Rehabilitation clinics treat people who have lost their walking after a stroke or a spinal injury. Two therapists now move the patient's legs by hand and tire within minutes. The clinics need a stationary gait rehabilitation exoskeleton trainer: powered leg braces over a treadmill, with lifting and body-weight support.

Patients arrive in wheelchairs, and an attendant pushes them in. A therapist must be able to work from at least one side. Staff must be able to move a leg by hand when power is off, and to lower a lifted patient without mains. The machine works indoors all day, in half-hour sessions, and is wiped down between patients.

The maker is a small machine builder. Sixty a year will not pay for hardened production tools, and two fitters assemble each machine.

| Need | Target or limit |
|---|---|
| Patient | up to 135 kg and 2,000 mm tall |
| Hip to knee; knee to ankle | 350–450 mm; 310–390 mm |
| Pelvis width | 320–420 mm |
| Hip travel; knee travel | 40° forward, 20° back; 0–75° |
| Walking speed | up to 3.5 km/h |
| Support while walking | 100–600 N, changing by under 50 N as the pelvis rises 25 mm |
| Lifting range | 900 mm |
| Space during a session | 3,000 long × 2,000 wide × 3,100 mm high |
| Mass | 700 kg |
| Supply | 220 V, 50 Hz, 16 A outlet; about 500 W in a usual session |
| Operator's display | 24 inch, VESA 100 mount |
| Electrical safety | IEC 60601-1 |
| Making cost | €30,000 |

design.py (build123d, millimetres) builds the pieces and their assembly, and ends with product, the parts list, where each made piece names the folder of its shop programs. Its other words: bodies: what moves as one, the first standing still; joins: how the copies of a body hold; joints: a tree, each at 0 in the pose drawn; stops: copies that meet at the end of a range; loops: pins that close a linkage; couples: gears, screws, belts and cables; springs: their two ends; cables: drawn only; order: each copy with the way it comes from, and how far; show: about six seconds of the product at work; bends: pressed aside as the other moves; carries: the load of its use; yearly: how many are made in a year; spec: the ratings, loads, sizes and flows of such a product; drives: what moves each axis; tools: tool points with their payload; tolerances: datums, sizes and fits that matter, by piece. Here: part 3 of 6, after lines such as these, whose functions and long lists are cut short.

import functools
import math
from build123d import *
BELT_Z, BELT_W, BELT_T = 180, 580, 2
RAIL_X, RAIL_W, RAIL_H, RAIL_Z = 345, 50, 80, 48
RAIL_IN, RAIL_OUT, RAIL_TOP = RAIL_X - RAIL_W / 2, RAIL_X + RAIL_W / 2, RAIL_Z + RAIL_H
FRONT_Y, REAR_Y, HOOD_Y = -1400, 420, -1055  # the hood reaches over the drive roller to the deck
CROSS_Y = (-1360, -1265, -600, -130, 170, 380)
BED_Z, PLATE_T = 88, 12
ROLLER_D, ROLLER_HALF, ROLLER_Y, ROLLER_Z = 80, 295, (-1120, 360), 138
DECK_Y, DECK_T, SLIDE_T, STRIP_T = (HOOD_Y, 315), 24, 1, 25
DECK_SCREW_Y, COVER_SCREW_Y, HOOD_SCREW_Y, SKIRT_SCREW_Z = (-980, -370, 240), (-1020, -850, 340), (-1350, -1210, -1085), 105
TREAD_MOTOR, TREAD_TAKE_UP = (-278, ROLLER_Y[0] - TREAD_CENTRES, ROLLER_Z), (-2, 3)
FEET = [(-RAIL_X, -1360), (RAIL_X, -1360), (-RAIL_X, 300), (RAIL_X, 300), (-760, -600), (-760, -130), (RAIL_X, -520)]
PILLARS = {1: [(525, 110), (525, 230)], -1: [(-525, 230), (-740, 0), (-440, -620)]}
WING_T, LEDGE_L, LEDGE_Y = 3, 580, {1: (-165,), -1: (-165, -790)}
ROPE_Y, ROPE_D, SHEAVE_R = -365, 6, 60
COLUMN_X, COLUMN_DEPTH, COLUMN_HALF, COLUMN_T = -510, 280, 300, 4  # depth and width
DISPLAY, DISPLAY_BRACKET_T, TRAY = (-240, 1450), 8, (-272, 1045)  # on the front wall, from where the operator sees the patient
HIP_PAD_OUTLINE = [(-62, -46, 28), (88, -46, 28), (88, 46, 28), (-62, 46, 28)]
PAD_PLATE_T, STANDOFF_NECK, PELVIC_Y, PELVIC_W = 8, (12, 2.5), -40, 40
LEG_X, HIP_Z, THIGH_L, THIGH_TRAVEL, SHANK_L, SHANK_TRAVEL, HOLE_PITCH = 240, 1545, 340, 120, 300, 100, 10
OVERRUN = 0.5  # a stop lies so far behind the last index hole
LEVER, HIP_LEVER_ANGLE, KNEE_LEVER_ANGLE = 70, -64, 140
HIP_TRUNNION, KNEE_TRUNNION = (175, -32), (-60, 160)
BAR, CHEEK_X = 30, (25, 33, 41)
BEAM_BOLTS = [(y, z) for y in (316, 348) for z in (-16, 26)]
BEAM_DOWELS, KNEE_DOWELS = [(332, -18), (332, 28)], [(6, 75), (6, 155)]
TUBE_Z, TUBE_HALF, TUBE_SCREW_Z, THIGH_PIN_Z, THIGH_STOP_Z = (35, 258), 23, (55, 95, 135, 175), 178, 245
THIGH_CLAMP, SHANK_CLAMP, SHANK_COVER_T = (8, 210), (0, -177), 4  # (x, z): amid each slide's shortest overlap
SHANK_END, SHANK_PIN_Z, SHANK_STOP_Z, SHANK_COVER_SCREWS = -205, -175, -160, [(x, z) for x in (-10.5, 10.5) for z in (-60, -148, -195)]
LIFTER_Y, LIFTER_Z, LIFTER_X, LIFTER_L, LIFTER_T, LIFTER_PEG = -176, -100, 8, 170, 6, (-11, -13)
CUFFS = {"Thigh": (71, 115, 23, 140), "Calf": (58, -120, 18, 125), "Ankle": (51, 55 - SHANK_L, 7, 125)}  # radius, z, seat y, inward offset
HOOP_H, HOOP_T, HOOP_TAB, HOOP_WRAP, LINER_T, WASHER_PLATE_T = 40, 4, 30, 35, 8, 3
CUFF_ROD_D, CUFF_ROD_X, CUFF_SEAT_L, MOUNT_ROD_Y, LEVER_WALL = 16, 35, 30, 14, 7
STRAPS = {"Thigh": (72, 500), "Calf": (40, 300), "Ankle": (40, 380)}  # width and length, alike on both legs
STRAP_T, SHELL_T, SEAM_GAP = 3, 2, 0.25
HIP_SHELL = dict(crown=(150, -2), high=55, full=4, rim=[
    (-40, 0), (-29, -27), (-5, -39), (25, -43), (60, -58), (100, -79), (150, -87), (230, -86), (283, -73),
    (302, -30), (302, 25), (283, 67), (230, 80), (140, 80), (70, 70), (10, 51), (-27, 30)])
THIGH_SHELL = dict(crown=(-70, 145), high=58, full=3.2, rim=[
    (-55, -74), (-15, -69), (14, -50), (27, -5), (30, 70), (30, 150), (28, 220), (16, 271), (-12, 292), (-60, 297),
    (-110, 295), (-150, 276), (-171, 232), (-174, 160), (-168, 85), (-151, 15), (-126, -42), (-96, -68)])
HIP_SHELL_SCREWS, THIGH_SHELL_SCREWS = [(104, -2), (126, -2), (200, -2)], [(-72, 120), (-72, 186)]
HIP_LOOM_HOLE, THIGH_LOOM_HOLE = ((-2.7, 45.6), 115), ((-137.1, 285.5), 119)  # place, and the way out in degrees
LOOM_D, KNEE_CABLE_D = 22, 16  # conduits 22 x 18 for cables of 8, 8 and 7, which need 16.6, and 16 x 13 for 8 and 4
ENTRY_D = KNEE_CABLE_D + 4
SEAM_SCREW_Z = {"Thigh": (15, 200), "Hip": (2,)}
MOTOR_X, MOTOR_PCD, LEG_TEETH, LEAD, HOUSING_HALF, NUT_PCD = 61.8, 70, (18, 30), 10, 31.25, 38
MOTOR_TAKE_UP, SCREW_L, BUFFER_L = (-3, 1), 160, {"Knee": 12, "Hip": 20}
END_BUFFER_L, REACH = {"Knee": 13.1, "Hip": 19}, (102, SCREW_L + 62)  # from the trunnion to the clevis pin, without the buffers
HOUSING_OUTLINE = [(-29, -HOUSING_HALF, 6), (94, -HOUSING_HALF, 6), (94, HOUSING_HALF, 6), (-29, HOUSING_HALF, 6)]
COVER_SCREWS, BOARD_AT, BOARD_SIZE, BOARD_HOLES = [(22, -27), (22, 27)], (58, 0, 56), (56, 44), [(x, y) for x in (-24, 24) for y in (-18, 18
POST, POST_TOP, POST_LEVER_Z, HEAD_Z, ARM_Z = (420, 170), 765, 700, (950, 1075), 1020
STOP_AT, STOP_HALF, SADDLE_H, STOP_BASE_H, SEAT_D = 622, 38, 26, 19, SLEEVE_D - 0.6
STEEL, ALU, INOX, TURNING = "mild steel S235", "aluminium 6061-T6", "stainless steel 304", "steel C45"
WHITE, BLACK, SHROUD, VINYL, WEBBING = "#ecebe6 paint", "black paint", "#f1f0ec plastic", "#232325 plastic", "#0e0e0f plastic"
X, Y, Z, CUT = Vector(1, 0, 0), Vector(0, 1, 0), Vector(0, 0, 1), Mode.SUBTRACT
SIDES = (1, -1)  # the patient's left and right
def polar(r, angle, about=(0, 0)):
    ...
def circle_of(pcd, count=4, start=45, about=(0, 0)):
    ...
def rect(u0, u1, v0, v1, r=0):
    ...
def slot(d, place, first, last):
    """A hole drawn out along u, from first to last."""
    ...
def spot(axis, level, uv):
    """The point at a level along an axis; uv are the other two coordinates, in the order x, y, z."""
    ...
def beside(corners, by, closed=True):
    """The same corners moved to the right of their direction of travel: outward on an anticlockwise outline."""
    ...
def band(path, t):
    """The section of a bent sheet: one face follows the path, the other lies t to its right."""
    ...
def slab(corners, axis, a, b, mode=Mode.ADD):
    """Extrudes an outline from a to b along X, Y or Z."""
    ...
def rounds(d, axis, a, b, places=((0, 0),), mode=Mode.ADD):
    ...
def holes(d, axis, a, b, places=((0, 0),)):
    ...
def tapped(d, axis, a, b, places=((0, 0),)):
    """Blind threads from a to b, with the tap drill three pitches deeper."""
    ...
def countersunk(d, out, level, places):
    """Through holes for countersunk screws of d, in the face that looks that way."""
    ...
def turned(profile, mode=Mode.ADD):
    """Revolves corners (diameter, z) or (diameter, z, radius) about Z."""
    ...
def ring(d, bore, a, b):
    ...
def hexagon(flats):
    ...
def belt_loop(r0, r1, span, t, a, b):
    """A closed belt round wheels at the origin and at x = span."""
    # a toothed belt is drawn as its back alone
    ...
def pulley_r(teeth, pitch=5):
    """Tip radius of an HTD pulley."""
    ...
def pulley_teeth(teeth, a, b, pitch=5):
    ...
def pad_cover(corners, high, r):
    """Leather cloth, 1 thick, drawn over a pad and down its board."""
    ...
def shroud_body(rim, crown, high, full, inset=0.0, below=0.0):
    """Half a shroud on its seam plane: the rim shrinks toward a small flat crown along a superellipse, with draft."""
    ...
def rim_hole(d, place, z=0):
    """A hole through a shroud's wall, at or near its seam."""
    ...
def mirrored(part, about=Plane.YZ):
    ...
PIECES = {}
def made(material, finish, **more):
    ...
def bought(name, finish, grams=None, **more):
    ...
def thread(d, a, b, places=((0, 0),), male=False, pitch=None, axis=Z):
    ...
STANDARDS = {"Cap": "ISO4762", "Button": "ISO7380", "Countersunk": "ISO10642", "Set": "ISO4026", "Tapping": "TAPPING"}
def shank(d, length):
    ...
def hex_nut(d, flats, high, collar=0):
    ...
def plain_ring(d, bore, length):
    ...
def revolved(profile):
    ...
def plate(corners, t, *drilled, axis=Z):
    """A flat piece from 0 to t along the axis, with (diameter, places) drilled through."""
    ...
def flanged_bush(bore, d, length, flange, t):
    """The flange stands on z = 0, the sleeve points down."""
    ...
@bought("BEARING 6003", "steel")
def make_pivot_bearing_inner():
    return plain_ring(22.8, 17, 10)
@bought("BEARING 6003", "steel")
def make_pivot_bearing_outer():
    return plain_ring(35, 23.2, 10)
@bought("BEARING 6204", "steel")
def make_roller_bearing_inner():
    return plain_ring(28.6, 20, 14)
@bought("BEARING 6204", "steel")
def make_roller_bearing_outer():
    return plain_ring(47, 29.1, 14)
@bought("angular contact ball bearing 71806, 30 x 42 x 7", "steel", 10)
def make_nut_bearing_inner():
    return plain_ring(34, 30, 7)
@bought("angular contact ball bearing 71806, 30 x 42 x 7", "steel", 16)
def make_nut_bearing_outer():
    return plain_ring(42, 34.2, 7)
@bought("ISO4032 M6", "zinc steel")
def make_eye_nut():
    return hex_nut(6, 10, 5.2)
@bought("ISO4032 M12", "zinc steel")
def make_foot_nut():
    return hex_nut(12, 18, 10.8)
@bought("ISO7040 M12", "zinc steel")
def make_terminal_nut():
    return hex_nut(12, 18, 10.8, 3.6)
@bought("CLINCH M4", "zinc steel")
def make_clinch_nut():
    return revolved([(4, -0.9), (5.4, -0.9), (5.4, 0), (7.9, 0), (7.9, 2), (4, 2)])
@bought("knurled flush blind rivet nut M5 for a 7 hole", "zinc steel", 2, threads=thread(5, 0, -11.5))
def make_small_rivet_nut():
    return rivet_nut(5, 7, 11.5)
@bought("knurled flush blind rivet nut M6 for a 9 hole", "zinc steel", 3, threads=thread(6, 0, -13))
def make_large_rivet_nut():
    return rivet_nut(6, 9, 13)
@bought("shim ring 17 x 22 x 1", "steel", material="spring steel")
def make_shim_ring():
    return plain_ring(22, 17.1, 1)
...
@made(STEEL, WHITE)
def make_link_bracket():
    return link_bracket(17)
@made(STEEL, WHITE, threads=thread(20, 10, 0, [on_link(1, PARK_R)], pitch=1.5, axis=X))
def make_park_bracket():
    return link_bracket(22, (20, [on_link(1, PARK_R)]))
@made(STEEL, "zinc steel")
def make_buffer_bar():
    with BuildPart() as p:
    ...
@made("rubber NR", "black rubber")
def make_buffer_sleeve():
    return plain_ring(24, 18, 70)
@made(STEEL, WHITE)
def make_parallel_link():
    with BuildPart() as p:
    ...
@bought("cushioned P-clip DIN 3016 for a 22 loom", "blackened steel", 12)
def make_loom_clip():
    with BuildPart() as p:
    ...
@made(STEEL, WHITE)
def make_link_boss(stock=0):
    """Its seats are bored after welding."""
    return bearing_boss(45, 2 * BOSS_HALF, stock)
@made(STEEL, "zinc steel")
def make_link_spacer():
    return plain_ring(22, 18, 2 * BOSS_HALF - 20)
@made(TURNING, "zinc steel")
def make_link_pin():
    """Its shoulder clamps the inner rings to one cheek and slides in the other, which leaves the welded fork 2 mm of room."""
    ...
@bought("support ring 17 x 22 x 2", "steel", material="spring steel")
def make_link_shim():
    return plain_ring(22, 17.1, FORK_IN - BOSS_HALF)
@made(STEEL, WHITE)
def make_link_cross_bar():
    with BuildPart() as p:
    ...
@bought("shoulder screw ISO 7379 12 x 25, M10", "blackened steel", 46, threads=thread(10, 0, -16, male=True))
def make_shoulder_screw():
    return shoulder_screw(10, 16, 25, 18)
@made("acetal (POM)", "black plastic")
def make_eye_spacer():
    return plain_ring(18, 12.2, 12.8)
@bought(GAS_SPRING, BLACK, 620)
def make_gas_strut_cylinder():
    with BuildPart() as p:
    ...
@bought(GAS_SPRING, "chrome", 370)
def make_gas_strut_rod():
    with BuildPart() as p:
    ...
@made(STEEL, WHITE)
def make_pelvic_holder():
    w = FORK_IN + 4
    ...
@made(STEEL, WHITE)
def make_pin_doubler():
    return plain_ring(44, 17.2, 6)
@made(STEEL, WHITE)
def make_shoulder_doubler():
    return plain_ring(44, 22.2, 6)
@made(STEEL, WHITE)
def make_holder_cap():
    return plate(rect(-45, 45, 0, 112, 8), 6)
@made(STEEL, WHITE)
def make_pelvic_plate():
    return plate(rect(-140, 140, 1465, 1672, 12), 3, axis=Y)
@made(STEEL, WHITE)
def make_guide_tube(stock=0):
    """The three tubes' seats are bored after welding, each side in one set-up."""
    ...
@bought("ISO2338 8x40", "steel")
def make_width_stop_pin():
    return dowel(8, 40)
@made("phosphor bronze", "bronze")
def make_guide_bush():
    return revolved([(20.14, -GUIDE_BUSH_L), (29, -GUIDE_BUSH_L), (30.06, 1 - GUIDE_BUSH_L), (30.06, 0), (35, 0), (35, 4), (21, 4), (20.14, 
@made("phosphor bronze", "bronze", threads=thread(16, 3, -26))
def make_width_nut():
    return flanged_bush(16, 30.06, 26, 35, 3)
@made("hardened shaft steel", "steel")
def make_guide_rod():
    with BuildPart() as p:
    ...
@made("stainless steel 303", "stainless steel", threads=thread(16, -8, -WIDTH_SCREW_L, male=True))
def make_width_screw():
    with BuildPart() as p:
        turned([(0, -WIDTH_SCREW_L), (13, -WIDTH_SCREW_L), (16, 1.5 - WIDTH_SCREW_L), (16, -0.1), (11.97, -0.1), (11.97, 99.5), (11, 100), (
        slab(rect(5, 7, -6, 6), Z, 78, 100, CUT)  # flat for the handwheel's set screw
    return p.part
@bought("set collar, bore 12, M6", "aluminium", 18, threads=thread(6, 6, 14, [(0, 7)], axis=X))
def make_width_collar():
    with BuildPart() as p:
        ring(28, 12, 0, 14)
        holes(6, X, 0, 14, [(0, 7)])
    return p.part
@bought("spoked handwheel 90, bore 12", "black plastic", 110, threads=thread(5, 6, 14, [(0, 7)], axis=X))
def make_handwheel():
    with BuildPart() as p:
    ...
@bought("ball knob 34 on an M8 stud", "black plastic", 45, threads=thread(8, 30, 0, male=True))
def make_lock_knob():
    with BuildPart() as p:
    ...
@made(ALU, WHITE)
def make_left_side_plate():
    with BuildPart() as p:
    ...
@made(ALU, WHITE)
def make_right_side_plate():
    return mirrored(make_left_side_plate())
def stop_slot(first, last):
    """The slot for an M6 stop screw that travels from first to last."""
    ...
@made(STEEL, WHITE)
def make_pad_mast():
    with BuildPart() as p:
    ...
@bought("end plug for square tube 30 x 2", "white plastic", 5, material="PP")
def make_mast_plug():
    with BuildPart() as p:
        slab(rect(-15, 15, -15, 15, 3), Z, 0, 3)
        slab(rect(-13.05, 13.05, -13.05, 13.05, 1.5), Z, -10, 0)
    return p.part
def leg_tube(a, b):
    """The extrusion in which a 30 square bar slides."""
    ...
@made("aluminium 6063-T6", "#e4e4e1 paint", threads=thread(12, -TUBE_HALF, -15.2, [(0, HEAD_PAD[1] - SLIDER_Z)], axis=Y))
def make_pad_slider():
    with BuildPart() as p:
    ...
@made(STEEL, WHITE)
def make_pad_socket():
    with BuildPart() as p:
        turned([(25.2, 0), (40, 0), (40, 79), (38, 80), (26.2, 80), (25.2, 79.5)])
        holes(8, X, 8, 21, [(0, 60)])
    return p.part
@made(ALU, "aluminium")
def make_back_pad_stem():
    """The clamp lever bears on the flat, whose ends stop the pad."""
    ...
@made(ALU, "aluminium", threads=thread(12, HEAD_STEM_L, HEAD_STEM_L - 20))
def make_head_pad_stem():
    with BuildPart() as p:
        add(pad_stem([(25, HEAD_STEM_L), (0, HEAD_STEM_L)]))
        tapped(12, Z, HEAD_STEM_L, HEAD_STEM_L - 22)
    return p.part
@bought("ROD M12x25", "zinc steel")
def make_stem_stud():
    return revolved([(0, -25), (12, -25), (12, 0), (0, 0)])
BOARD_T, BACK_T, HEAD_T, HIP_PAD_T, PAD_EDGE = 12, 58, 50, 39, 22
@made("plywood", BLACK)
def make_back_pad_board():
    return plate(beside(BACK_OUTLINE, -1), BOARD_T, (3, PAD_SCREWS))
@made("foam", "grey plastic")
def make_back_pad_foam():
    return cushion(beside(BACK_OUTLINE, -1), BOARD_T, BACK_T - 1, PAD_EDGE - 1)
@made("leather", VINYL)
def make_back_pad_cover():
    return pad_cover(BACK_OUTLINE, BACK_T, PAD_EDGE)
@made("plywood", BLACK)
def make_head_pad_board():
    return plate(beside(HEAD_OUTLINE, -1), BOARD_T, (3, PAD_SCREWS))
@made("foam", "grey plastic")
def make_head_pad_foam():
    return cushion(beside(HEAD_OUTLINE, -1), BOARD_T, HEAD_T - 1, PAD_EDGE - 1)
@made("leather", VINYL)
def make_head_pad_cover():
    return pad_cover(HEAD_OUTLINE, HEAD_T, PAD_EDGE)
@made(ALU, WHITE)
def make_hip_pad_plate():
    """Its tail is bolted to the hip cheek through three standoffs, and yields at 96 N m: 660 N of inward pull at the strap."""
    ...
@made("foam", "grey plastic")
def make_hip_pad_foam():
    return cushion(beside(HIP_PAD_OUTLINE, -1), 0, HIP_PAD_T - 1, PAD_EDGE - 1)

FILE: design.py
@made("leather", VINYL)
def make_hip_pad_cover():
    return pad_cover(HIP_PAD_OUTLINE, HIP_PAD_T, PAD_EDGE)


# ---------------------------------------------------------------- ball screw actuator, alike at all four joints

MOTOR_SCREWS = circle_of(MOTOR_PCD, about=(MOTOR_X, 0))
MOTOR_SLOTS = [slot(4.5, place, *MOTOR_TAKE_UP) for place in MOTOR_SCREWS]


@made(ALU, "aluminium")
def make_drive_housing(slots=MOTOR_SLOTS):
    """The motor slides in its slots: in, to take the belt, and out, to tension it."""
    with BuildPart() as p:
        slab(HOUSING_OUTLINE, Z, -20, 20)
        slab(rect(28, 100, -40, 40), Z, -20, 12, CUT)
        holes(38, Z, -20, 20)
        slab(slot(50.2, (MOTOR_X, 0), *MOTOR_TAKE_UP), Z, 12, 20, CUT)  # pilot of a 60 mm servo flange
        for corners in slots:
            slab(corners, Z, 12, 20, CUT)
        tapped(3, Z, 20, 10, COVER_SCREWS)
        for s in SIDES:
            turned([(0, s * 13), (42, s * 13), (42, s * 19.7), (42.6, s * 20), (0, s * 20)], CUT)
            holes(13, Y, s * HOUSING_HALF, s * 15)
    return p.part


@bought("flanged sintered bronze bush 10 x 13 x 10", "bronze", 5, material="sintered bronze")
def make_trunnion_bush():
    return flanged_bush(10.03, 13, 8.5, 16, 1.5)


@made(TURNING, "blackened steel", threads=thread(12, -2, -8, male=True, pitch=1))
def make_trunnion_pin():
    with BuildPart() as p:
        turned([(0, -18), (9, -18), (9.98, -17.3), (9.98, -8), (11, -8), (12, -7.5), (12, -2), (10.6, -2), (10.6, 0), (20, 0), (20, 4), (0, 4)])
        for s in SIDES:
            slab(rect(s * 8.5, s * 11, -10, 10), Z, 0, 4, CUT)
    return p.part


@made(TURNING, "blackened steel", threads=thread(30, 48, 41, male=True, pitch=1.5))
def make_nut_sleeve():
    with BuildPart() as p:
        turned([(25, -29), (48, -29), (48, -21), (33, -21), (33, -20), (30, -20), (30, 38), (27.8, 38), (27.8, 41), (30, 41), (30, 47), (28, 48),
                (18, 48), (18, 5), (24, 5), (24, -28.5)])
        holes(4, Z, -29, -21, circle_of(NUT_PCD))
        slab(rect(-2.5, 2.5, 23, 37, 2.5), X, 12, 16, CUT)
    return p.part


@bought("parallel key DIN 6885 A 5 x 5 x 14", "steel", 3)
def make_pulley_key():
    return plate(rect(-2.5, 2.5, 23, 37, 2.5), 5, axis=X)


@bought("timing pulley HTD 5M, 30 teeth, one flange, bore 30 with keyway", "aluminium", 45)
def make_nut_pulley():
    with BuildPart() as p:
        pulley_teeth(LEG_TEETH[1], 23, 40)
        rounds(51, Z, 40, 41)
        rounds(33.5, Z, 20, 21)
        rounds(38, Z, 21, 23)
        holes(30.02, Z, 20, 41)
        slab(rect(12, 17.3, -2.5, 2.5), Z, 20, 41, CUT)
    return p.part


@bought("self-locking bearing nut M30x1.5", "blackened steel", 40, threads=thread(30, 0, 7, pitch=1.5))
def make_bearing_nut():
    with BuildPart() as p:
        ring(45, 30, 0, 7)
        with PolarLocations(22.5, 4):
            Box(4, 5, 20, mode=CUT)
    return p.part


LEG_SCREW = f"ball screw 12 x 10, {SCREW_L} long, one end M10, the other tapped M5, with flanged nut and wipers"


@bought(LEG_SCREW, "steel", 170)
def make_ball_nut():
    return ball_nut()


@bought(LEG_SCREW, "steel", 140, threads=thread(10, 0, -11, male=True) + thread(5, SCREW_L, SCREW_L - 12))
def make_ball_screw():
    return revolved(shank(10, 11) + [(12, 0), (12, SCREW_L - 1), (10, SCREW_L), (5, SCREW_L), (5, SCREW_L - 12), (0, SCREW_L - 12)])


@made("phosphor bronze", "bronze")
def make_stop_disc():
    """It runs in the guide tube, and backs the flexion buffer."""
    return revolved([(5.5, 0), (16.5, 0), (16.5, 2.2), (14.9, 3), (5.5, 3)])


@bought("in-line load cell 5 kN, 1000 ohm bridge, M10", "stainless steel", 85, threads=thread(10, 0, -14, male=True) + thread(10, 25, 11))
def make_load_cell():
    return revolved(shank(10, 14) + [(26, 0), (28, 1), (28, 24), (26, 25), (10, 25), (10, 11), (0, 11)])


@made("rubber NBR", "black rubber")
def make_end_buffer():
    """Of 90 Shore A; it meets the ball nut when the knee is straight."""
    return plain_ring(22, 11.6, END_BUFFER_L["Knee"])  # stretched over the screw


@made("rubber NBR", "black rubber")
def make_hip_end_buffer():
    """Of 90 Shore A; it meets the ball nut when the hip is 25 degrees back, and keeps the thigh off the hip shroud."""
    return plain_ring(28, 11.6, END_BUFFER_L["Hip"])  # stretched over the screw


@made("rubber NBR", "black rubber")
def make_knee_buffer():
    """Of 90 Shore A; it meets the ball nut at 85 degrees of flexion, and gives 4.5 mm before it fills the sleeve's bore."""
    return plain_ring(16, 11.6, BUFFER_L["Knee"])  # stretched over the screw


@made("rubber NBR", "black rubber")
def make_hip_buffer():
    """It meets the ball nut at 46 degrees of flexion."""
    return plain_ring(16, 11.6, BUFFER_L["Hip"])


@bought("clevis DIN 71752 G10x20, M10", "zinc steel", 72, threads=thread(10, 40, 20))
def make_clevis():
    with BuildPart() as p:
        slab([(-10, -12, 9), (10, -12, 9), (10, 26), (-10, 26)], Y, -10, 10)
        rounds(18, Z, 26, 40)
        slab(rect(-11, 11, -13, 20), Y, -5.1, 5.1, CUT)
        holes(10, Y, -10, 10)
        holes(10, Z, 20, 40)
    return p.part


@bought("grooved clevis pin 10 x 24 for DIN 71752", "zinc steel", 17)
def make_clevis_pin():
    return revolved([(0, -24), (9, -24), (9.98, -23.5), (9.98, -21.15), (8, -21.15), (8, -20.1), (9.98, -20.1), (9.98, 0), (14, 0), (14, 2), (0, 2)])


@bought("DIN6799 8", "blackened steel")
def make_pin_clip():
    with BuildPart() as p:
        ring(16, 8, 0, 1)
        slab(rect(0, 9, -3.4, 3.4), Z, 0, 1, CUT)
    return p.part


@bought("wrapped PTFE-lined bush 10 x 12 x 10", "bronze", 3)
def make_lever_bush():
    return plain_ring(12, 10.04, 10)


LEG_SERVO = "servo motor 48 V 400 W 1.27 N m, 3.8 N m peak, 5000 rpm, 60 mm flange, with encoder"


@bought(LEG_SERVO, BLACK, 1085, threads=thread(4, 0, -10, circle_of(MOTOR_PCD)))
def make_servo_stator():
    with BuildPart() as p:
        slab(rect(-30, 30, -30, 30, 4), Z, -12, 0)
        slab(rect(-30, 30, -30, 30, 10), Z, -76, -12)
        rounds(54, Z, -98, -76)
        holes(4, Z, -10, 0, circle_of(MOTOR_PCD))
        rounds(49.98, Z, 0, 3)
        holes(14.2, Z, -60, 3)
    return p.part


@bought(LEG_SERVO, "steel", 115)
def make_servo_rotor():
    with BuildPart() as p:
        rounds(14, Z, -60, 30)
        slab(rect(5, 9, -2.5, 2.5), Z, 10, 28)  # DIN 6885 key 5 x 5
    return p.part


@bought("timing pulley HTD 5M, 18 teeth, one flange, bore 14 with keyway", "aluminium", 28, threads=thread(4, 7, 13, [(0, 7)], axis=Y))
def make_servo_pulley():
    with BuildPart() as p:
        pulley_teeth(LEG_TEETH[0], 11.5, 28.5)
        rounds(26, Z, 3.5, 10.5)
        rounds(32, Z, 10.5, 11.5)
        holes(14, Z, 3, 30)
        slab(rect(5, 9.3, -2.5, 2.5), Z, 3, 30, CUT)
        holes(4, Y, 5, 13, [(0, 7)])
    return p.part


@bought("toothed belt HTD 245-5M-15", "black rubber", 14, material="rubber")
def make_servo_belt():
    with BuildPart() as p:
        belt_loop(pulley_r(LEG_TEETH[1]), pulley_r(LEG_TEETH[0]), MOTOR_X, 1.7, 24.5, 39.5)
    return p.part


BOARD_POSTS = [(BOARD_AT[0] + x, y) for x, y in BOARD_HOLES]


@made("PA12", "dark grey plastic")
def make_belt_cover():
    """It also guides the screw's free end and carries the amplifier board."""
    with BuildPart() as p:
        slab(HOUSING_OUTLINE, Z, 20, 52)
        slab(beside(HOUSING_OUTLINE, -2), Z, 20, 50, CUT)
        rounds(7.5, Z, 20, 51, COVER_SCREWS)
        turned([(0, 51), (27, 51), (27, 53), (21, 58), (21, SCREW_L - 44), (0, SCREW_L - 44)])
        rounds(7, Z, 51, BOARD_AT[2], BOARD_POSTS)
        holes(17.4, Z, 49, SCREW_L)
        holes(3.4, Z, 20, 52, COVER_SCREWS)
        holes(2.3, Z, 49, BOARD_AT[2], BOARD_POSTS)
    return p.part


@made("FR4", "green plastic")
def make_amplifier_board():
    w, h = BOARD_SIZE
    return plate(rect(-w / 2, w / 2, -h / 2, h / 2), 1.6, (3.2, BOARD_HOLES))


# ---------------------------------------------------------------- hip beam, thigh and shank

HIP_PIN, KNEE_PIN = polar(LEVER, HIP_LEVER_ANGLE), polar(LEVER, KNEE_LEVER_ANGLE)
READ_HEAD_R, LEG_PLUG, PLUG_X, SENSOR_PLUG, DOWEL_FLOOR = 35, (362, 5), (-17, 17), (332, -30), CHEEK_X[2] - 20
SOCKET_SCREWS = [place for x in PLUG_X for place in circle_of(32, about=(x, LEG_PLUG[1]))]


@made(ALU, "aluminium")
def make_joint_boss():
    return bearing_boss(45.07, 2 * CHEEK_X[0] - 2)


@made(STEEL, "zinc steel")
def make_joint_spacer():
    return plain_ring(22, 18, 2 * CHEEK_X[0] - 22)


@made(TURNING, "zinc steel")
def make_joint_pin():
    return pivot_pin(2 * CHEEK_X[1])


@bought("magnetic ring of an absolute encoder, 45 x 58 x 6", "blackened steel", 35)
def make_encoder_ring():
    return plain_ring(58, 45.12, 6)


@bought("read head of an absolute magnetic encoder, 17 bit, 24 V", "black plastic", 8, threads=thread(3, 0, -7, [(0, -8), (0, 8)]))
def make_encoder_head():
    with BuildPart() as p:
        slab(rect(-5.5, 5.5, -12, 12, 1), Z, -9, 0)
        holes(3, Z, -7, 0, [(0, -8), (0, 8)])
    return p.part


def cheek_holes(trunnion, shell_thread, shell_screws, read_head):
    holes(17, X, 0, 50)
    holes(12, X, 0, 50, [trunnion])
    holes(shell_thread, X, 0, 50, shell_screws)
    holes(3.4, X, 0, 50, [(read_head, -8), (read_head, 8)])


def trunnion_thread(s, place):
    return thread(12, s * CHEEK_X[2], s * CHEEK_X[1], [place], pitch=1, axis=X)


@made(ALU, "aluminium", threads=trunnion_thread(1, HIP_TRUNNION))
def make_left_hip_cheek():
    inner, middle, outer = CHEEK_X
    with BuildPart() as p:
        slab([(-24, -26, 22), (110, -26, 30), (150, -50, 20), (200, -50, 20), (230, -30, 30), (362, -30, 6), (362, 40, 6), (70, 40, 40), (-24, 22, 22)], X, inner, outer)
        slab(rect(-30, 44, -60, 60), X, middle, outer, CUT)
        slab(rect(64, 370, -60, 60), X, inner, middle, CUT)
        slab(rect(225, 285, -9, 19, 14), X, inner, outer, CUT)
        cheek_holes(HIP_TRUNNION, 6, HIP_SHELL_SCREWS, READ_HEAD_R)
        holes(9, X, inner, outer, BEAM_BOLTS)
        holes(10, X, inner, outer, BEAM_DOWELS)
    return p.part


@made(ALU, "aluminium", threads=trunnion_thread(-1, HIP_TRUNNION))
def make_right_hip_cheek():
    return mirrored(make_left_hip_cheek())


@made(ALU, "aluminium", threads=thread(12, SENSOR_PLUG[1], LEG_PLUG[1] - 12, [(0, SENSOR_PLUG[0])], pitch=1))
def make_beam_block():
    with BuildPart() as p:
        slab(rect(304, 362, -30, 40, 6), X, -CHEEK_X[1], CHEEK_X[1])
        holes(9, X, -40, 40, BEAM_BOLTS)
        for s in SIDES:
            holes(10, X, s * CHEEK_X[1], s * (DOWEL_FLOOR - 1), BEAM_DOWELS)
        slab(slot(24, (0, LEG_PLUG[1]), *PLUG_X), Y, 304, 342, CUT)
        holes(22, Y, 342, LEG_PLUG[0], [(x, LEG_PLUG[1]) for x in PLUG_X])
        holes(12, Z, SENSOR_PLUG[1], 0, [(0, SENSOR_PLUG[0])])
        tapped(3, Y, LEG_PLUG[0], LEG_PLUG[0] - 9, SOCKET_SCREWS)
    return p.part


@bought("keyed hybrid flange socket M23, 4 power contacts 30 A and 4 encoder contacts", "stainless steel", 55, threads=thread(23, 18, 10, male=True, pitch=1))
def make_leg_socket():
    with BuildPart() as p:
        slab(rect(-15, 15, -15, 15, 3), Z, 0, 3)
        turned([(0, -12), (21.8, -12), (21.8, 3), (23, 3), (23, 18), (19, 18), (19, 5), (0, 5)])
        holes(3.4, Z, 0, 3, circle_of(32))
    return p.part


@bought("keyed hybrid cable plug M23, 4 power contacts 30 A and 4 encoder contacts, with cable grip", "stainless steel", 110, threads=thread(23, 10, 18, pitch=1))
def make_leg_plug():
    return revolved([(0, 6), (18.8, 6), (18.8, 18), (23, 18), (23, 10), (28, 10), (28, 32), (24, 34), (24, 55), (17, 62), (0, 62)])


@bought("panel socket M12 A-coded, 17 poles, IEC 61076-2-101", "stainless steel", 16, threads=thread(12, 0, -10, male=True, pitch=1) + thread(12, 14, 6, male=True, pitch=1))
def make_sensor_socket():
    with BuildPart() as p:
        rounds(12, Z, -10, 14)
        slab(hexagon(17), Z, 0, 4)
    return p.part


@bought("cable plug M12 A-coded, 17 poles, with moulded cable grip", "black plastic", 25, threads=thread(12, 6, 14, pitch=1))
def make_sensor_plug():
    return revolved([(0, 14), (12, 14), (12, 6), (15, 6), (15, 38), (10, 50), (0, 50)])


@bought("ISO2338 8x16", "steel")
def make_knee_dowel():
    return dowel(8, 16)


@bought("ISO2338 10x20", "steel")
def make_hip_dowel():
    return dowel(10, 20)


@bought("ISO2338 10x30", "steel")
def make_long_hip_dowel():
    """It also places the leg on its side plate, and carries the hip's torque into it."""
    return dowel(10, 30)


def lever_tip(angle):
    return [(*polar(11, angle + turn, polar(LEVER + 11, angle)), 10) for turn in (-90, 90)]


@made(ALU, "aluminium")
def make_thigh_bar():
    half, first, stop, (y, z) = BAR / 2, THIGH_PIN_Z - THIGH_L, THIGH_STOP_Z - THIGH_L, HIP_PIN
    with BuildPart() as p:
        slab([(-half, -300), (half, -300), (half, z - 12, 4.5), (y + 12, z - 12, 12), (y + 12, z + 6, 12), (28, -42, 10), (30, -22, 30),
              (30, 30, 30), (-30, 30, 30), (-30, -12, 28), (-half, -28, 12)], X, -half, half)
        for s in SIDES:
            slab([(half, -100), (80, -100), (80, -10), (45, -10), (half, -34, 9)], X, s * 5, s * half, CUT)  # the lever is thinned for the clevis
        holes(45, X, -half, half)
        holes(12, X, -5, 5, [HIP_PIN])
        holes(6.2, Y, half, half - 9, [(0, first - k) for k in range(0, THIGH_TRAVEL + 1, HOLE_PITCH)])
        slab(stop_slot(stop - THIGH_TRAVEL, stop), Y, -half, 5 - half, CUT)
    return p.part


@made("aluminium 6063-T6", "aluminium")
def make_thigh_tube():
    with BuildPart() as p:
        leg_tube(*TUBE_Z)
        holes(6, X, -25, 25, [(6, z) for z in TUBE_SCREW_Z])
        holes(8, X, -25, 25, KNEE_DOWELS)
        holes(10, Y, 15, TUBE_HALF, [(0, THIGH_PIN_Z)])
        holes(8, Y, 15, TUBE_HALF, [THIGH_CLAMP])
        holes(5, Y, 15, TUBE_HALF, [(0, CUFFS["Thigh"][1] + z) for z in (-10, 10)])
        holes(6, Y, -TUBE_HALF, -15, [(0, THIGH_STOP_Z)])
    return p.part


@made(ALU, "aluminium", threads=trunnion_thread(1, KNEE_TRUNNION))
def make_left_knee_cheek():
    inner, middle, outer = CHEEK_X
    with BuildPart() as p:
        slab([(22, -22, 21), (22, 192, 10), (-50, 200, 20), (-84, 200, 12), (-84, 108, 12), (-23, 82, 12), (-23, 42, 12), (-43, 20, 12), (-43, -22, 14)], X, inner, outer)
        slab([(-100, -30), (30, -30), (30, 210), (-5, 210), (-5, 70, 8), (-100, 70)], X, middle, outer, CUT)
        slab(rect(-100, -23, 60, 210), X, inner, middle, CUT)
        cheek_holes(KNEE_TRUNNION, 4, THIGH_SHELL_SCREWS, -READ_HEAD_R)
        holes(6.6, X, inner, outer, [(6, z) for z in TUBE_SCREW_Z])
        holes(8, X, inner, outer, KNEE_DOWELS)
    return p.part


@made(ALU, "aluminium", threads=trunnion_thread(-1, KNEE_TRUNNION))
def make_right_knee_cheek():
    return mirrored(make_left_knee_cheek())


LIFTER_SCREWS = [(-6, LIFTER_Z + z) for z in (-11, 11)]


@made(ALU, "aluminium")
def make_shank():
    half = BAR / 2
    with BuildPart() as p:
        slab([(-15.3, SHANK_END), (18, SHANK_END), (18, -30, 12), (30, -14, 20), (30, 30, 30), (-16, 30, 20), (-34.5, 35, 12), *lever_tip(KNEE_LEVER_ANGLE),
              (-30, 6, 20), (-30, -14, 20), (-15.3, -32, 12)], X, -half, half)
        for s in SIDES:
            slab([(-100, -45), (20, 85), (-100, 85)], X, s * 5, s * half, CUT)  # the lever is thinned for the clevis
        holes(45, X, -half, half)
        holes(12, X, -5, 5, [KNEE_PIN])
        slab(rect(-6.15, 6.15, SHANK_END - 10, -42, 4.5), Y, -20, 7.1, CUT)
        holes(10, X, -half, half, [(-2, SHANK_PIN_Z)])
        holes(5, X, -half, half, LIFTER_SCREWS)
        holes(5, Y, 7, 18, [(0, CUFFS["Calf"][1] + z) for z in (-10, 10)])
        holes(8, Y, 7, 18, [SHANK_CLAMP])
        tapped(4, Y, -15.3, -6, SHANK_COVER_SCREWS)
    return p.part


@made(INOX, "stainless steel")
def make_shank_cover():
    return plate(rect(-15, 15, SHANK_END, -50, 2), SHANK_COVER_T, (4.5, SHANK_COVER_SCREWS), (6, [(0, SHANK_STOP_Z)]), axis=Y)


@made(ALU, "aluminium")
def make_shank_slide():
    with BuildPart() as p:
        slab(rect(-15, 7, -268, -48, 3), X, -6, 6)
        holes(6.2, X, -6, 6, [(-2, SHANK_PIN_Z + k) for k in range(0, SHANK_TRAVEL + 1, HOLE_PITCH)])
        slab(stop_slot(SHANK_STOP_Z, SHANK_STOP_Z + SHANK_TRAVEL), Y, -15, -9.5, CUT)
        tapped(5, Y, 7, -3, [(0, CUFFS["Ankle"][1] + z) for z in (-10, 10)])
    return p.part


@made(INOX, "stainless steel")
def make_lifter_bracket():
    return plate(rect(LIFTER_Y, 6, -20, 20), LIFTER_T, (5.5, [(y, z - LIFTER_Z) for y, z in LIFTER_SCREWS]), axis=X)


@made(INOX, "stainless steel")
def make_lifter_tab():
    pegs = [(LIFTER_X + LIFTER_PEG[0], s * LIFTER_PEG[1]) for s in SIDES]
    return plate(rect(-BAR / 2, LIFTER_X + 16, -20, 20), LIFTER_T, (6, pegs), (8.2, [(LIFTER_X, 0)]), axis=Y)


@made(INOX, "chrome")
def make_lifter_bar():
    """Folded down over the foot its edge lies on a peg; folded up, its heel meets the same peg."""
    with BuildPart() as p:
        slab([(-10, -10, 4), (-4, -10, 1), (-4, -20, 2), (10, -20, 9), (10, LIFTER_L - 9, 2), (15, LIFTER_L - 6, 2), (15, LIFTER_L, 2), (-10, LIFTER_L, 5)], Z, -3, 3)
        slab(rect(-4.5, 4.5, 30, LIFTER_L - 10, 4.5), Z, -3, 3, CUT)
        holes(8.2, Z, -3, 3)
    return p.part


@bought("DIN137 M8", "stainless steel")
def make_wave_washer():
    return plain_ring(16, 8.4, 0.5)


@bought("ISO7040 M8", "stainless steel")
def make_lock_nut():
    return hex_nut(8, 13, 6.8, 2.4)


# ---------------------------------------------------------------- shrouds, each half on its seam plane

def shell(shape, hole, screws):
    add(shroud_body(**shape))
    add(shroud_body(**shape, inset=SHELL_T, below=0.5), mode=CUT)
    slab(rect(-200, 320, -100, 310), Z, -1, SEAM_GAP, CUT)
    holes(hole, Z, 40, 70, screws)


HIP_NOTCHES = [(rect(-50, 118, -100, -11), 19), (rect(262, 320, -32, 42), 43)]  # outline, and depth from the seam
HIP_VENTS = [slot(5, (170, 22 + 11 * k), -38, 38) for k in range(3)]
THIGH_NOTCHES = [([(-27, -90), (50, -90), (50, 310), (-27, 310)], 27), (rect(-10, 50, -35, 202), 35)]


@functools.cache
def seam_screws(kind):
    """The seats of the screws beside a shroud's front seam."""
    skin = shroud_body(**(THIGH_SHELL if kind == "Thigh" else HIP_SHELL)).faces().sort_by(SortBy.AREA)[-1]
    seats = [min(skin.find_intersection_points(Axis((-250, z, 5), X)), key=lambda hit: hit[0].X) for z in SEAM_SCREW_Z[kind]]
    return [Location(Plane(point, z_dir=normal)) for point, normal in seats]


@functools.cache
def hip_shell():
    with BuildPart() as p:
        shell(HIP_SHELL, STANDOFF_NECK[0] + 1, HIP_SHELL_SCREWS)
        for corners, depth in HIP_NOTCHES:
            slab(corners, Z, -1, depth, CUT)
        for corners in HIP_VENTS:
            slab(corners, Z, 40, 70, CUT)
        rim_hole(ENTRY_D, HIP_LOOM_HOLE)
    return p.part


@made("ABS", SHROUD)
def make_left_hip_shell():
    with BuildPart() as p:
        add(hip_shell())
        with Locations(*seam_screws("Hip")):
            Cylinder(1.7, 12, mode=CUT)
    return p.part


@made("ABS", SHROUD)
def make_right_hip_shell():
    return mirrored(hip_shell(), Plane.XY)


@functools.cache
def thigh_shell():
    with BuildPart() as p:
        shell(THIGH_SHELL, 5.5, THIGH_SHELL_SCREWS)
        for corners, depth in THIGH_NOTCHES:
            slab(corners, Z, -1, depth, CUT)
        rim_hole(ENTRY_D, THIGH_LOOM_HOLE)
    return p.part


@made("ABS", SHROUD)
def make_left_thigh_shell():
    with BuildPart() as p:
        add(thigh_shell())
        with Locations(*seam_screws("Thigh")):
            Cylinder(1.7, 12, mode=CUT)
    return p.part


@made("ABS", SHROUD)
def make_right_thigh_shell():
    return mirrored(thigh_shell(), Plane.XY)


def behind_seam(kind, shape, zone):
    """Glued behind the front seam of one half, a strip takes the screws of the other."""
    with BuildPart() as p:
        add(shroud_body(**shape, inset=SHELL_T, below=0.5))
        slab(zone, Z, 0, 10, Mode.INTERSECT)
        add(shroud_body(**shape, inset=SHELL_T + 6, below=0.5), mode=CUT)
        mirror(about=Plane.XY)
        with Locations(*seam_screws(kind)):
            Cylinder(1.15, 24, mode=CUT)
    return p.part


@made("PA12", SHROUD)
def make_seam_strip():
    low, high = SEAM_SCREW_Z["Thigh"]
    return behind_seam("Thigh", THIGH_SHELL, [(-200, low - 26), (-120, low), (-120, high + 8), (-200, high + 8)])


@made("PA12", SHROUD)
def make_nose_strip():
    return behind_seam("Hip", HIP_SHELL, [(-50, -6), (-35.5, -6), (-32.5, -1), (-32.5, 11), (-50, 16)])


@bought("moulded grommet and strain relief for 16 conduit, for a 20 hole", "black rubber", 8, material="rubber")
def make_conduit_entry():
    d = ENTRY_D  # drawn full, the cables end at its faces
    return revolved([(0, -13), (d, -13), (d + 3, -9), (d + 3, -3), (d + 0.6, -3), (d + 0.6, 0.3), (d + 3, 0.3), (KNEE_CABLE_D + 2, 6), (0, 6)])


@made(ALU, "aluminium")
def make_hip_shell_spacer():
    """Its neck passes through the shroud, so that the screw clamps metal only."""
    (neck, high), seat = STANDOFF_NECK, HIP_SHELL["high"] - SHELL_T - CHEEK_X[2]
    return revolved([(7, 0), (20, 0), (20, seat), (neck, seat), (neck, seat + high), (7, seat + high)])


@bought("thick washer DIN 7349, 6.4 x 17 x 3", "stainless steel", 4)
def make_shell_washer():
    return plain_ring(17, 6.4, 3)


@made("ABS", SHROUD)
def make_thigh_shell_spacer():
    return plain_ring(12, 4.5, THIGH_SHELL["high"] - SHELL_T - CHEEK_X[2])


# ---------------------------------------------------------------- cuffs and straps

HOOP_SCREWS, CUFF_BORE = [(x, z) for x in (-7, 7) for z in (-13, 13)], CUFF_ROD_D + 0.1


@made(ALU, "aluminium")
def make_cuff_clamp():
    end = CUFF_ROD_X + CUFF_ROD_D / 2 + LEVER_WALL
    with BuildPart() as p:
        slab(rect(-22, end, -18, 18, 4), Y, 0, CUFF_SEAT_L)
        slab(rect(-30, 18, -20, 20), Y, 18, CUFF_SEAT_L, CUT)
        holes(5.5, Y, 0, 18, [(0, -10), (0, 10)])
        holes(CUFF_BORE, Y, 0, CUFF_SEAT_L, [(CUFF_ROD_X, 0)])
        holes(6, X, CUFF_ROD_X, end, [(CUFF_SEAT_L / 2, 0)])
    return p.part


CUFF_ROD, CUFF_ROD_R, CUFF_FLAT = [(0, -63), (0, 0), (-196, 0)], 24, CUFF_ROD_D / 2 - 1.5
DEPTH_FLAT, WIDTH_FLAT = rect(-58, -33, -18, 18), rect(-188, -150, -18, 18)


@made("alloy steel 42CrMo4", "chrome")
def make_cuff_rod():
    """A clamp lever bears on each flat, so that the cuff cannot turn; the flats' ends stop its settings for depth and width."""
    with BuildPart() as p:
        with BuildLine() as path:
            FilletPolyline(*CUFF_ROD, radius=CUFF_ROD_R)
        with BuildSketch(Plane(CUFF_ROD[0], z_dir=Y)):
            Circle(CUFF_ROD_D / 2)
        sweep(path=path.wire())
        slab(DEPTH_FLAT, X, CUFF_FLAT, CUFF_ROD_D, CUT)
        slab(WIDTH_FLAT, Y, CUFF_FLAT, CUFF_ROD_D, CUT)
    return p.part


@made(ALU, "aluminium")
def make_hoop_mount():
    back = MOUNT_ROD_Y + CUFF_ROD_D / 2 + LEVER_WALL
    with BuildPart() as p:
        slab(rect(-14, 14, -19, 19, 3), Y, 0, back)
        holes(CUFF_BORE, X, -14, 14, [(MOUNT_ROD_Y, 0)])
        tapped(4, Y, 0, 10.5, HOOP_SCREWS)
        holes(6, Y, MOUNT_ROD_Y, back)
    return p.part


WASHER_PLATE = rect(-14, 14, -HOOP_H / 2, HOOP_H / 2, 3)


@made(INOX, "stainless steel")
def make_hoop_washer_plate():
    """Its screws lie flush, 5 mm under the felt's face. The same plate clamps a pelvic strap."""
    with BuildPart() as p:
        slab(WASHER_PLATE, Y, 0, WASHER_PLATE_T)
        countersunk(4, -Y, 0, HOOP_SCREWS)
    return p.part


def hoop_path(r):
    """The inside of a hoop, from the tab between the legs round the back to the outer tab, which turns in."""
    corner, knee = r - 15, (r, -12)
    return [(-r, -HOOP_TAB), (-r, r, corner), (r, r, corner), (*knee, 32), polar(HOOP_TAB + 10, -90 - HOOP_WRAP, knee)]


def hoop_rivets(r):
    """Seats for straps outside a hoop: on the inner and the outer tab."""
    along, out = Vector(*polar(1, -90 - HOOP_WRAP)), Vector(*polar(1, -HOOP_WRAP))
    return Plane((-r - HOOP_T, -12), z_dir=-X), Plane(Vector(r, -12) + along * 26 + out * HOOP_T, x_dir=along, z_dir=out)


def hoop(size):
    r = CUFFS[size][0]
    with BuildPart() as p:
        slab(band(hoop_path(r), -HOOP_T), Z, -HOOP_H / 2, HOOP_H / 2)
        holes(4.5, Y, r, r + HOOP_T, HOOP_SCREWS)
        with Locations(*hoop_rivets(r)):
            Cylinder(2.55, 3 * HOOP_T, mode=CUT)
    return p.part


def liner(size):
    r = CUFFS[size][0]
    with BuildPart() as p:
        slab(band(hoop_path(r), LINER_T), Z, -HOOP_H / 2 - 5, HOOP_H / 2 + 5)
        slab(WASHER_PLATE, Y, r - LINER_T, r, CUT)
        with Locations(*hoop_rivets(r)):
            Cylinder(5, 2 * (HOOP_T + LINER_T + 1), mode=CUT)
    return p.part


@made(ALU, BLACK)
def make_thigh_hoop():
    return hoop("Thigh")


@made(ALU, BLACK)
def make_calf_hoop():
    return hoop("Calf")


@made(ALU, BLACK)
def make_ankle_hoop():
    return hoop("Ankle")


@made("felt", WEBBING)
def make_thigh_liner():
    return liner("Thigh")


@made("felt", WEBBING)
def make_calf_liner():
    return liner("Calf")


@made("felt", WEBBING)
def make_ankle_liner():
    return liner("Ankle")


BUCKLE_RIVET, BUCKLE_T = (66, -12), 4
DROOP = {(1, "Calf"): 25, (1, "Ankle"): 0, (-1, "Calf"): 90, (-1, "Ankle"): 90}


def strap(path, width, rivets=((0, 0),)):
    """Webbing as it hangs: it starts along x, fast on y = 0, and its thickness lies toward +y."""
    with BuildPart() as p:
        slab(band(path, -STRAP_T), Z, -width / 2, width / 2)
        for x, y in rivets:
            holes(5.1, Y, y - 4, y + 4, [(x, 0)])
    return p.part


def cuff_strap(size, path, heading):
    """It hangs open, and runs on from its last corner to its full length. Shut, it crosses the hoop's mouth into the buckle on the other tab."""
    width, length = STRAPS[size]
    legs = [Vector(*b[:2]) - Vector(*a[:2]) for a, b in zip(path, path[1:])]
    turns = [math.radians(u.get_angle(v)) for u, v in zip(legs, legs[1:] + [Vector(*polar(1, heading))])]
    used = sum(leg.length - corner[2] * (2 * math.tan(turn / 2) - turn) for leg, corner, turn in zip(legs, path[1:], turns))
    return strap(path + [polar(length - used, heading, path[-1])], width)


@made("fabric", WEBBING)
def make_left_thigh_band():
    return cuff_strap("Thigh", [(-54, 0), (38, 0, 20), (162, -178, 45), (162, -276, 45)], 180)


@made("fabric", WEBBING)
def make_right_thigh_band():
    return cuff_strap("Thigh", [(-54, 0), (55, 0, 48), (84, -86, 50), (45, -154, 40)], 180)


@made("fabric", WEBBING)
def make_buckle_strap():
    return strap([(-18, 0), (32, 0, 20), (52, -12, 20), (80, -12)], STRAPS["Calf"][0], [(0, 0), BUCKLE_RIVET])


@made("fabric", WEBBING)
def make_right_calf_strap():
    return cuff_strap("Calf", [(-18, 0), (25, 0, 20), (49, 60, 80)], 32)


@made("fabric", WEBBING)
def make_right_ankle_strap():
    return cuff_strap("Ankle", [(-18, 0), (60, 0, 80), (175, -62, 80)], 3)


@made("fabric", WEBBING)
def make_left_calf_strap():
    return cuff_strap("Calf", [(-18, 0), (27, 0, 25), (84, 123, 80)], 36)


@made("fabric", WEBBING)
def make_left_ankle_strap():
    return cuff_strap("Ankle", [(-18, 0), (85, 0, 12), (-22, 72, 40), (10, 190, 16)], 180)


# The two halves of the pelvic belt, stowed: x runs up and y away from the back of the pad's plate. The left is wound once round its pad
PAD_FACE, PAD_HALF = -PAD_PLATE_T - HIP_PAD_T, HIP_PAD_OUTLINE[2][1]
PELVIC_STRAP = {
    1: [(-16, 0), (PAD_HALF + 3, 0, 3), (PAD_HALF + 3, PAD_FACE, 22), (-PAD_HALF - 2, PAD_FACE, 22), (-PAD_HALF - 2, 6.5, 6), (PAD_HALF + 6.5, 6.5, 9),
        (PAD_HALF + 6.5, PAD_FACE - 3.5, 25.5), (-PAD_HALF, PAD_FACE - 3.5, 25), (-PAD_HALF - 35, -22, 30), (-141, -22)],
    -1: [(-16, 0), (30, 0, 15), (48, 25, 20), (48, 95, 35), (26, 122, 25), (-8, 126)]}
PELVIC_RIVET = 12  # from the right strap's end


def strap_end(path):
    """A frame on a strap's tip, with x along its last run."""
    corner, tip = (Vector(*c[:2]) for c in path[-2:])
    return Location(Plane(tip, x_dir=tip - corner, z_dir=Z))


def pelvic_strap(s):
    """Together the two reach round the front of the pelvis at the widest setting; four screws and a plate clamp each to its pad's plate."""
    with BuildPart() as p:
        slab(band(PELVIC_STRAP[s], -STRAP_T), Z, -PELVIC_W / 2, PELVIC_W / 2)
        holes(4.5, Y, 0, STRAP_T, HOOP_SCREWS)
        if s < 0:
            with Locations(strap_end(PELVIC_STRAP[s])):
                holes(5.1, Y, 0, STRAP_T, [(-PELVIC_RIVET, 0)])
    return p.part


@made("fabric", WEBBING)
def make_left_pelvic_strap():
    return pelvic_strap(1)

@made("fabric", WEBBING)
def make_strap_tip():
    return plate(rect(0, 16, -PELVIC_W / 2, PELVIC_W / 2, 2), STRAP_T, axis=Y)


@made("fabric", WEBBING)
def make_right_pelvic_strap():
    return pelvic_strap(-1)


def buckle(webbing):
    """The pull of the strap draws the knurled bar against the frame, and locks it."""
    with BuildPart() as p:
        with BuildSketch(Plane.XZ.offset(-2.2), mode=Mode.PRIVATE) as frame:
            with Locations((23, 0)):
                RectangleRounded(22, webbing + 8, 5)
        with BuildSketch(Plane((12, 2.2, 0), z_dir=Z)):
            Circle(2)
        sweep(path=frame.sketch.wire())
        rounds(3.6, Z, -webbing / 2 - 4, webbing / 2 + 4, [(24, 2.2)])
        slab(rect(-9, 12, -14, 14), Y, 0, BUCKLE_T)
        holes(5.1, Y, 0, BUCKLE_T)
    return p.part


@bought("self-locking sliding-bar buckle for 40 mm webbing, 1 kN, with rivet clip", "chrome", 32)
def make_strap_buckle():
    return buckle(STRAPS["Calf"][0])


@bought("self-locking sliding-bar buckle for 75 mm webbing, 1 kN, with rivet clip", "chrome", 42)
def make_band_buckle():
    return buckle(STRAPS["Thigh"][0])


@bought("wide washer 5.3 x 20 x 1", "blackened steel", 2)
def make_strap_washer():
    return plain_ring(20, 5.3, 1)


def set_rivet(grip):
    return revolved([(0, -grip - 3), (3.8, -grip - 2.5), (8.8, -grip), (5, -grip), (5, 0), (8.8, 0), (3.8, 2.5), (0, 3)])


@bought("RIVET 5x8", "blackened steel")
def make_strap_rivet():
    return set_rivet(8)


@bought("RIVET 5x11", "blackened steel")
def make_band_rivet():
    return set_rivet(11)


# ---------------------------------------------------------------- places, bodies and order of assembly

PLACES, BODIES, JOINS = {}, {"frame": []}, []
JOINTS, STOPS, LOOPS, COUPLES, DRIVES, SPRINGS, BENDS, TOOLS, CABLES = ([] for _ in range(9))
HERE = Location()


def to(point, z=Z, x=None):
    return Location(Plane(point, x_dir=x, z_dir=z))


def point_of(frame, point=(0, 0, 0)):
    return (frame * Pos(point)).position


def way_of(frame, way=Z):
    return point_of(frame, way) - frame.position


def join(how, base, *copies):
    JOINS.extend([copy, base, how] for copy in copies)


def joint(name, kind, on, moves, at, axis, span=None, **more):
    JOINTS.append({"name": name, "type": kind, "on": on, "moves": moves, "at": at, "axis": axis, **({"range": list(span)} if span else {}), **more})


def indexed(first, last):
    return first - OVERRUN, last + OVERRUN


def stop(name, at, *between):
    STOPS.append({"joint": name, "at": at, "between": between})

class Bench:
    """A group that is built aside. Places and ways are given in its frame; a piece comes along its own z unless a way is named."""

    def __init__(self, name, body, frame=HERE):
        self.name, self.body, self.frame, self.steps = name, body, frame, []

    def copy(self, piece, at=HERE, body=None):
        PLACES.setdefault(piece, []).append(self.frame * at)
        name = f"{piece}-{len(PLACES[piece])}"
        BODIES.setdefault(body or self.body, []).append(name)
        return name

    def step(self, names, way, travel=60, **more):
        self.steps.append({"put": list(names), **(more or ({"from": way_of(self.frame, way), "travel": travel} if self.steps else {}))})
        return names

    def put(self, piece, at=HERE, way=None, travel=60, body=None, **more):
        return self.step([self.copy(piece, at, body)], way or way_of(at), travel, **more)[0]

    def each(self, piece, places, way=None, travel=60, body=None):
        return self.step([self.copy(piece, at, body) for at in places], way or way_of(places[0]), travel)

    def unit(self, parts, way=None, travel=60, **more):
        """The parts (piece, place, body) of one bought unit."""
        return self.step([self.copy(*part) for part in parts], way or way_of(parts[0][1]), travel, **more)

    def screws(self, kind, d, length, way, level, places=((0, 0),), body=None, at=HERE, travel=None, lock=False):
        size = f"{d}x{length}" if kind == "Tapping" else f"M{d}x{length}"
        piece = f"{kind} screw {size}" + ", thread lock" * lock
        PIECES[piece] = {"bought": f"{STANDARDS[kind]} {size}", "finish": "stainless steel" if kind == "Button" else "blackened steel"}
        return self.each(piece, [at * to(spot(way, level, uv), way) for uv in places], travel=travel or length + 2, body=body)

    locked = functools.partialmethod(screws, lock=True)

    def rivet_nuts(self, wall, way, level, places, piece="Small rivet nut"):
        join("crimp", wall, *self.each(piece, [to(spot(way, level, uv), way) for uv in places], travel=16))

    def collar(self, piece, bore, at, body):
        self.put(piece, at, travel=90, body=body)
        self.locked("Set", 6, 8, X, bore / 2 + 8, [(0, 7)], body, at)

    def clip(self, at):
        self.put("Loom clip", at, travel=20)
        self.locked("Button", 5, 12, Z, 2, at=at)

    def rivet(self, at, *outer, piece="Strap rivet"):
        """A rivet along y, its head as high as a buckle's clip, set over the two outer layers."""
        name = self.put(piece, at * to((0, BUCKLE_T, 0), Y), travel=15)
        for layer in outer:
            join("stake", layer, name)

    def riveted(self, piece, on, at):
        """A strap under a wide washer, and the rivet through its origin."""
        held = self.put(piece, at, way_of(at, Y))
        self.rivet(at, on, self.put("Strap washer", at * to((0, STRAP_T, 0), Y), travel=10))
        return held

    def take(self, other, way, travel=100, **more):
        self.steps.append({"group": other.name, "steps": other.steps})
        self.step([f"@{other.name}"], way, travel, **more)

    def plunger(self, name, at, kind="Plunger", stroke=8, body=None):
        """An index plunger, whose pin is pulled by hand."""
        sleeve, pin = self.unit([(f"{kind} body", at, body), (f"{kind} pin", at, name)], travel=35)
        joint(name, "slide", body or self.body, name, point_of(self.frame * at), way_of(self.frame * at), (0, stroke), holds_by=[sleeve, pin])
        return pin

    def stop_switch(self, name, at, screw):
        lid = at * Pos(0, 0, STOP_BASE_H)
        _, *switch = self.unit([("Stop switch base", at), ("Stop switch", lid), ("Stop button", lid, name)], travel=20)
        self.screws("Cap", 4, screw, Z, 6, STOP_SCREWS, at=lid)
        joint(name, "slide", self.body, name, point_of(self.frame * at), -Z, (0, 4), holds_by=switch)

    def bearings(self, yz, half, spacer, pin_body, shims=SIDES, shim="Shim ring"):
        """Two 6003 bearings about x, with the spacer between their inner rings, and shims outside them."""
        for s in SIDES:
            at = to((s * (half - 10), *yz), X * s)
            self.unit([("Pivot bearing outer", at), ("Pivot bearing inner", at, pin_body)], travel=20)
            if s > 0:
                self.put(spacer, to((half - 10, *yz), -X), travel=2 * half, body=pin_body)
            if s in shims:
                self.put(shim, to((s * half, *yz), X * s), travel=10, body=pin_body)

    def pin(self, piece, yz, half, body=None):
        name = self.put(piece, to((half, *yz), X), travel=2 * half + 5, body=body)
        self.put("Pin cap", to((-half, *yz), -X), travel=10, body=body)
        self.locked("Button", 6, 12, -X, -half - 2, [yz], body)
        return name


def build_base(line):
    b = Bench("base frame", "frame")
    rails = {1: b.put("Left side rail", Pos(RAIL_X, 0, RAIL_Z))}
    cross = b.each("Cross member", [to((-RAIL_IN, y, RAIL_Z + 20), X, Y) for y in CROSS_Y], -X)
    rails[-1] = b.put("Right side rail", Pos(-RAIL_X, 0, RAIL_Z), -X)
    arms = {-1: b.each("Column outrigger", [to((-RAIL_OUT, y, RAIL_Z + 20), -X, Y) for y in CROSS_Y[2:4]]), 1: []}
    for s in SIDES:
        arms[s].append(b.put("Post outrigger", to((s * RAIL_OUT, POST[1], RAIL_Z + 20), X * s, Y)))
        join("weld", rails[s], *cross, *arms[s], *b.each("Axle lug", [Pos(s * RAIL_X, y, RAIL_TOP) for y in (ROLLER_Y[0] - 20, REAR_Y - 20)]))
        join("weld", b.put("Post bed" if s > 0 else "Column bed", Pos(0, 0, BED_Z)), rails[s], *arms[s],
             *b.each("Wing pillar", [Pos(x, y, BELT_Z - WING_T) for x, y in PILLARS[s]]))
    join("weld", b.put("Motor bracket", Pos(TREAD_MOTOR) * Pos(-10, 0, 0)), *cross[:2])
    for (x, y), pad in zip(FEET, b.each("Foot pad", [Pos(x, y, RAIL_Z - PLATE_T) for x, y in FEET], -Z)):
        join("weld", pad, rails[x // RAIL_X] if abs(x) == RAIL_X else arms[-1][CROSS_Y.index(y) - 2])
    for xy in FEET:
        f = Bench(f"foot at {xy[0]} {xy[1]}", "frame", Pos(*xy))
        f.put("Levelling foot")
        f.put("Foot nut", to((0, 0, RAIL_Z - PLATE_T), -Z), Z)
        b.take(f, -Z, 60)
    for s in SIDES:
        b.rivet_nuts(rails[s], Z, RAIL_TOP, [(s * RAIL_X, y) for y in DECK_SCREW_Y], "Large rivet nut")
        b.rivet_nuts(rails[s], X * s, s * RAIL_OUT, [(y, SKIRT_SCREW_Z) for y in COVER_SCREW_Y + HOOD_SCREW_Y])
    line.steps += b.steps


def build_treadmill(line):
    at = to(TREAD_MOTOR, -X, Y)
    m = Bench("treadmill motor", "treadmill rotor", at)
    motor = m.unit([("Treadmill motor", HERE, "frame"), ("Treadmill motor shaft", HERE)])
    small = m.put("Treadmill motor pulley")
    m.locked("Set", 4, 6, Y, 15.5, [(0, 12)])
    d = Bench("deck with rollers", "frame")
    deck, tubes = d.put("Deck", Pos(0, 0, RAIL_TOP + STRIP_T)), []
    join("glue", deck, *d.each("Cushion strip", [Pos(s * RAIL_X, 0, RAIL_TOP) for s in SIDES], -Z), d.put("Slide sheet", Pos(0, 0, RAIL_TOP + STRIP_T + DECK_T)))
    for name, y in zip(("drive roller", "idle roller"), ROLLER_Y):
        r = Bench(name, name, Pos(0, y, ROLLER_Z))
        tubes.append(r.put("Roller tube", to((0, 0, 0), X)))
        for s in SIDES:
            join("weld", tubes[-1], r.put("Roller hub", to((s * ROLLER_HALF, 0, 0), X * s, Y)))
            seat = to((s * (ROLLER_HALF - 14), 0, 0), X * s)
            r.unit([("Roller bearing outer", seat), ("Roller bearing inner", seat, "frame")])
        r.put("Roller axle", way=X, travel=700, body="frame")
        for s in SIDES:
            r.collar("Shaft collar", 20, to((s * ROLLER_HALF, 0, 0), X * s, Z), "frame")
        if name == "drive roller":
            p = Bench("roller pulley with its belt", name)
            large, drive_belt = p.put("Roller pulley", r.frame * to((-ROLLER_HALF, 0, 0), -X, Y)), p.put("Treadmill drive belt", at, X, body="frame")
            r.take(p, -X, 80)
            r.locked("Cap", 5, 25, -X, -ROLLER_HALF - 15, circle_of(58))
        d.take(r, Y * math.copysign(1, y))
        joint("belt" if name == "drive roller" else name, "hinge", "frame", name, (0, y, ROLLER_Z), -X)
    belt = d.put("Running belt", to((0, ROLLER_Y[0], ROLLER_Z), X, Y), travel=700)
    line.take(d, Z, 150)
    axles = [(s * RAIL_X, ROLLER_Z) for s in SIDES]
    line.locked("Cap", 8, 30, -Y, ROLLER_Y[0] - 20, axles)
    line.locked("Cap", 8, 65, Y, REAR_Y - 10, axles)  # these two tension the running belt
    line.take(m, X, path=[X * 4, Y * 77, X * 60])  # its pulley enters the slack belt behind the bracket; the motor is drawn forward into the fork and screwed fast
    line.locked("Cap", 6, 20, -X, TREAD_MOTOR[0] - 10, circle_of(80, about=TREAD_MOTOR[1:]))
    joint("treadmill rotor", "hinge", "frame", "treadmill rotor", TREAD_MOTOR, -X)
    COUPLES.append({"follows": "treadmill rotor", "drive": "belt", "between": [small, large], "belt": drive_belt})
    COUPLES.append({"follows": "idle roller", "drive": "belt", "between": tubes[::-1], "belt": belt})
    DRIVES.append({"joint": "belt", "by": motor, "rated": 21, "peak": 60, "speed": 1330, "brake": False})  # 3.5 km/h


COLUMN, TRAY_TOP = Pos(COLUMN_X, ROPE_Y, 0), Pos(TRAY[0], -COLUMN_HALF, TRAY[1] - 32)
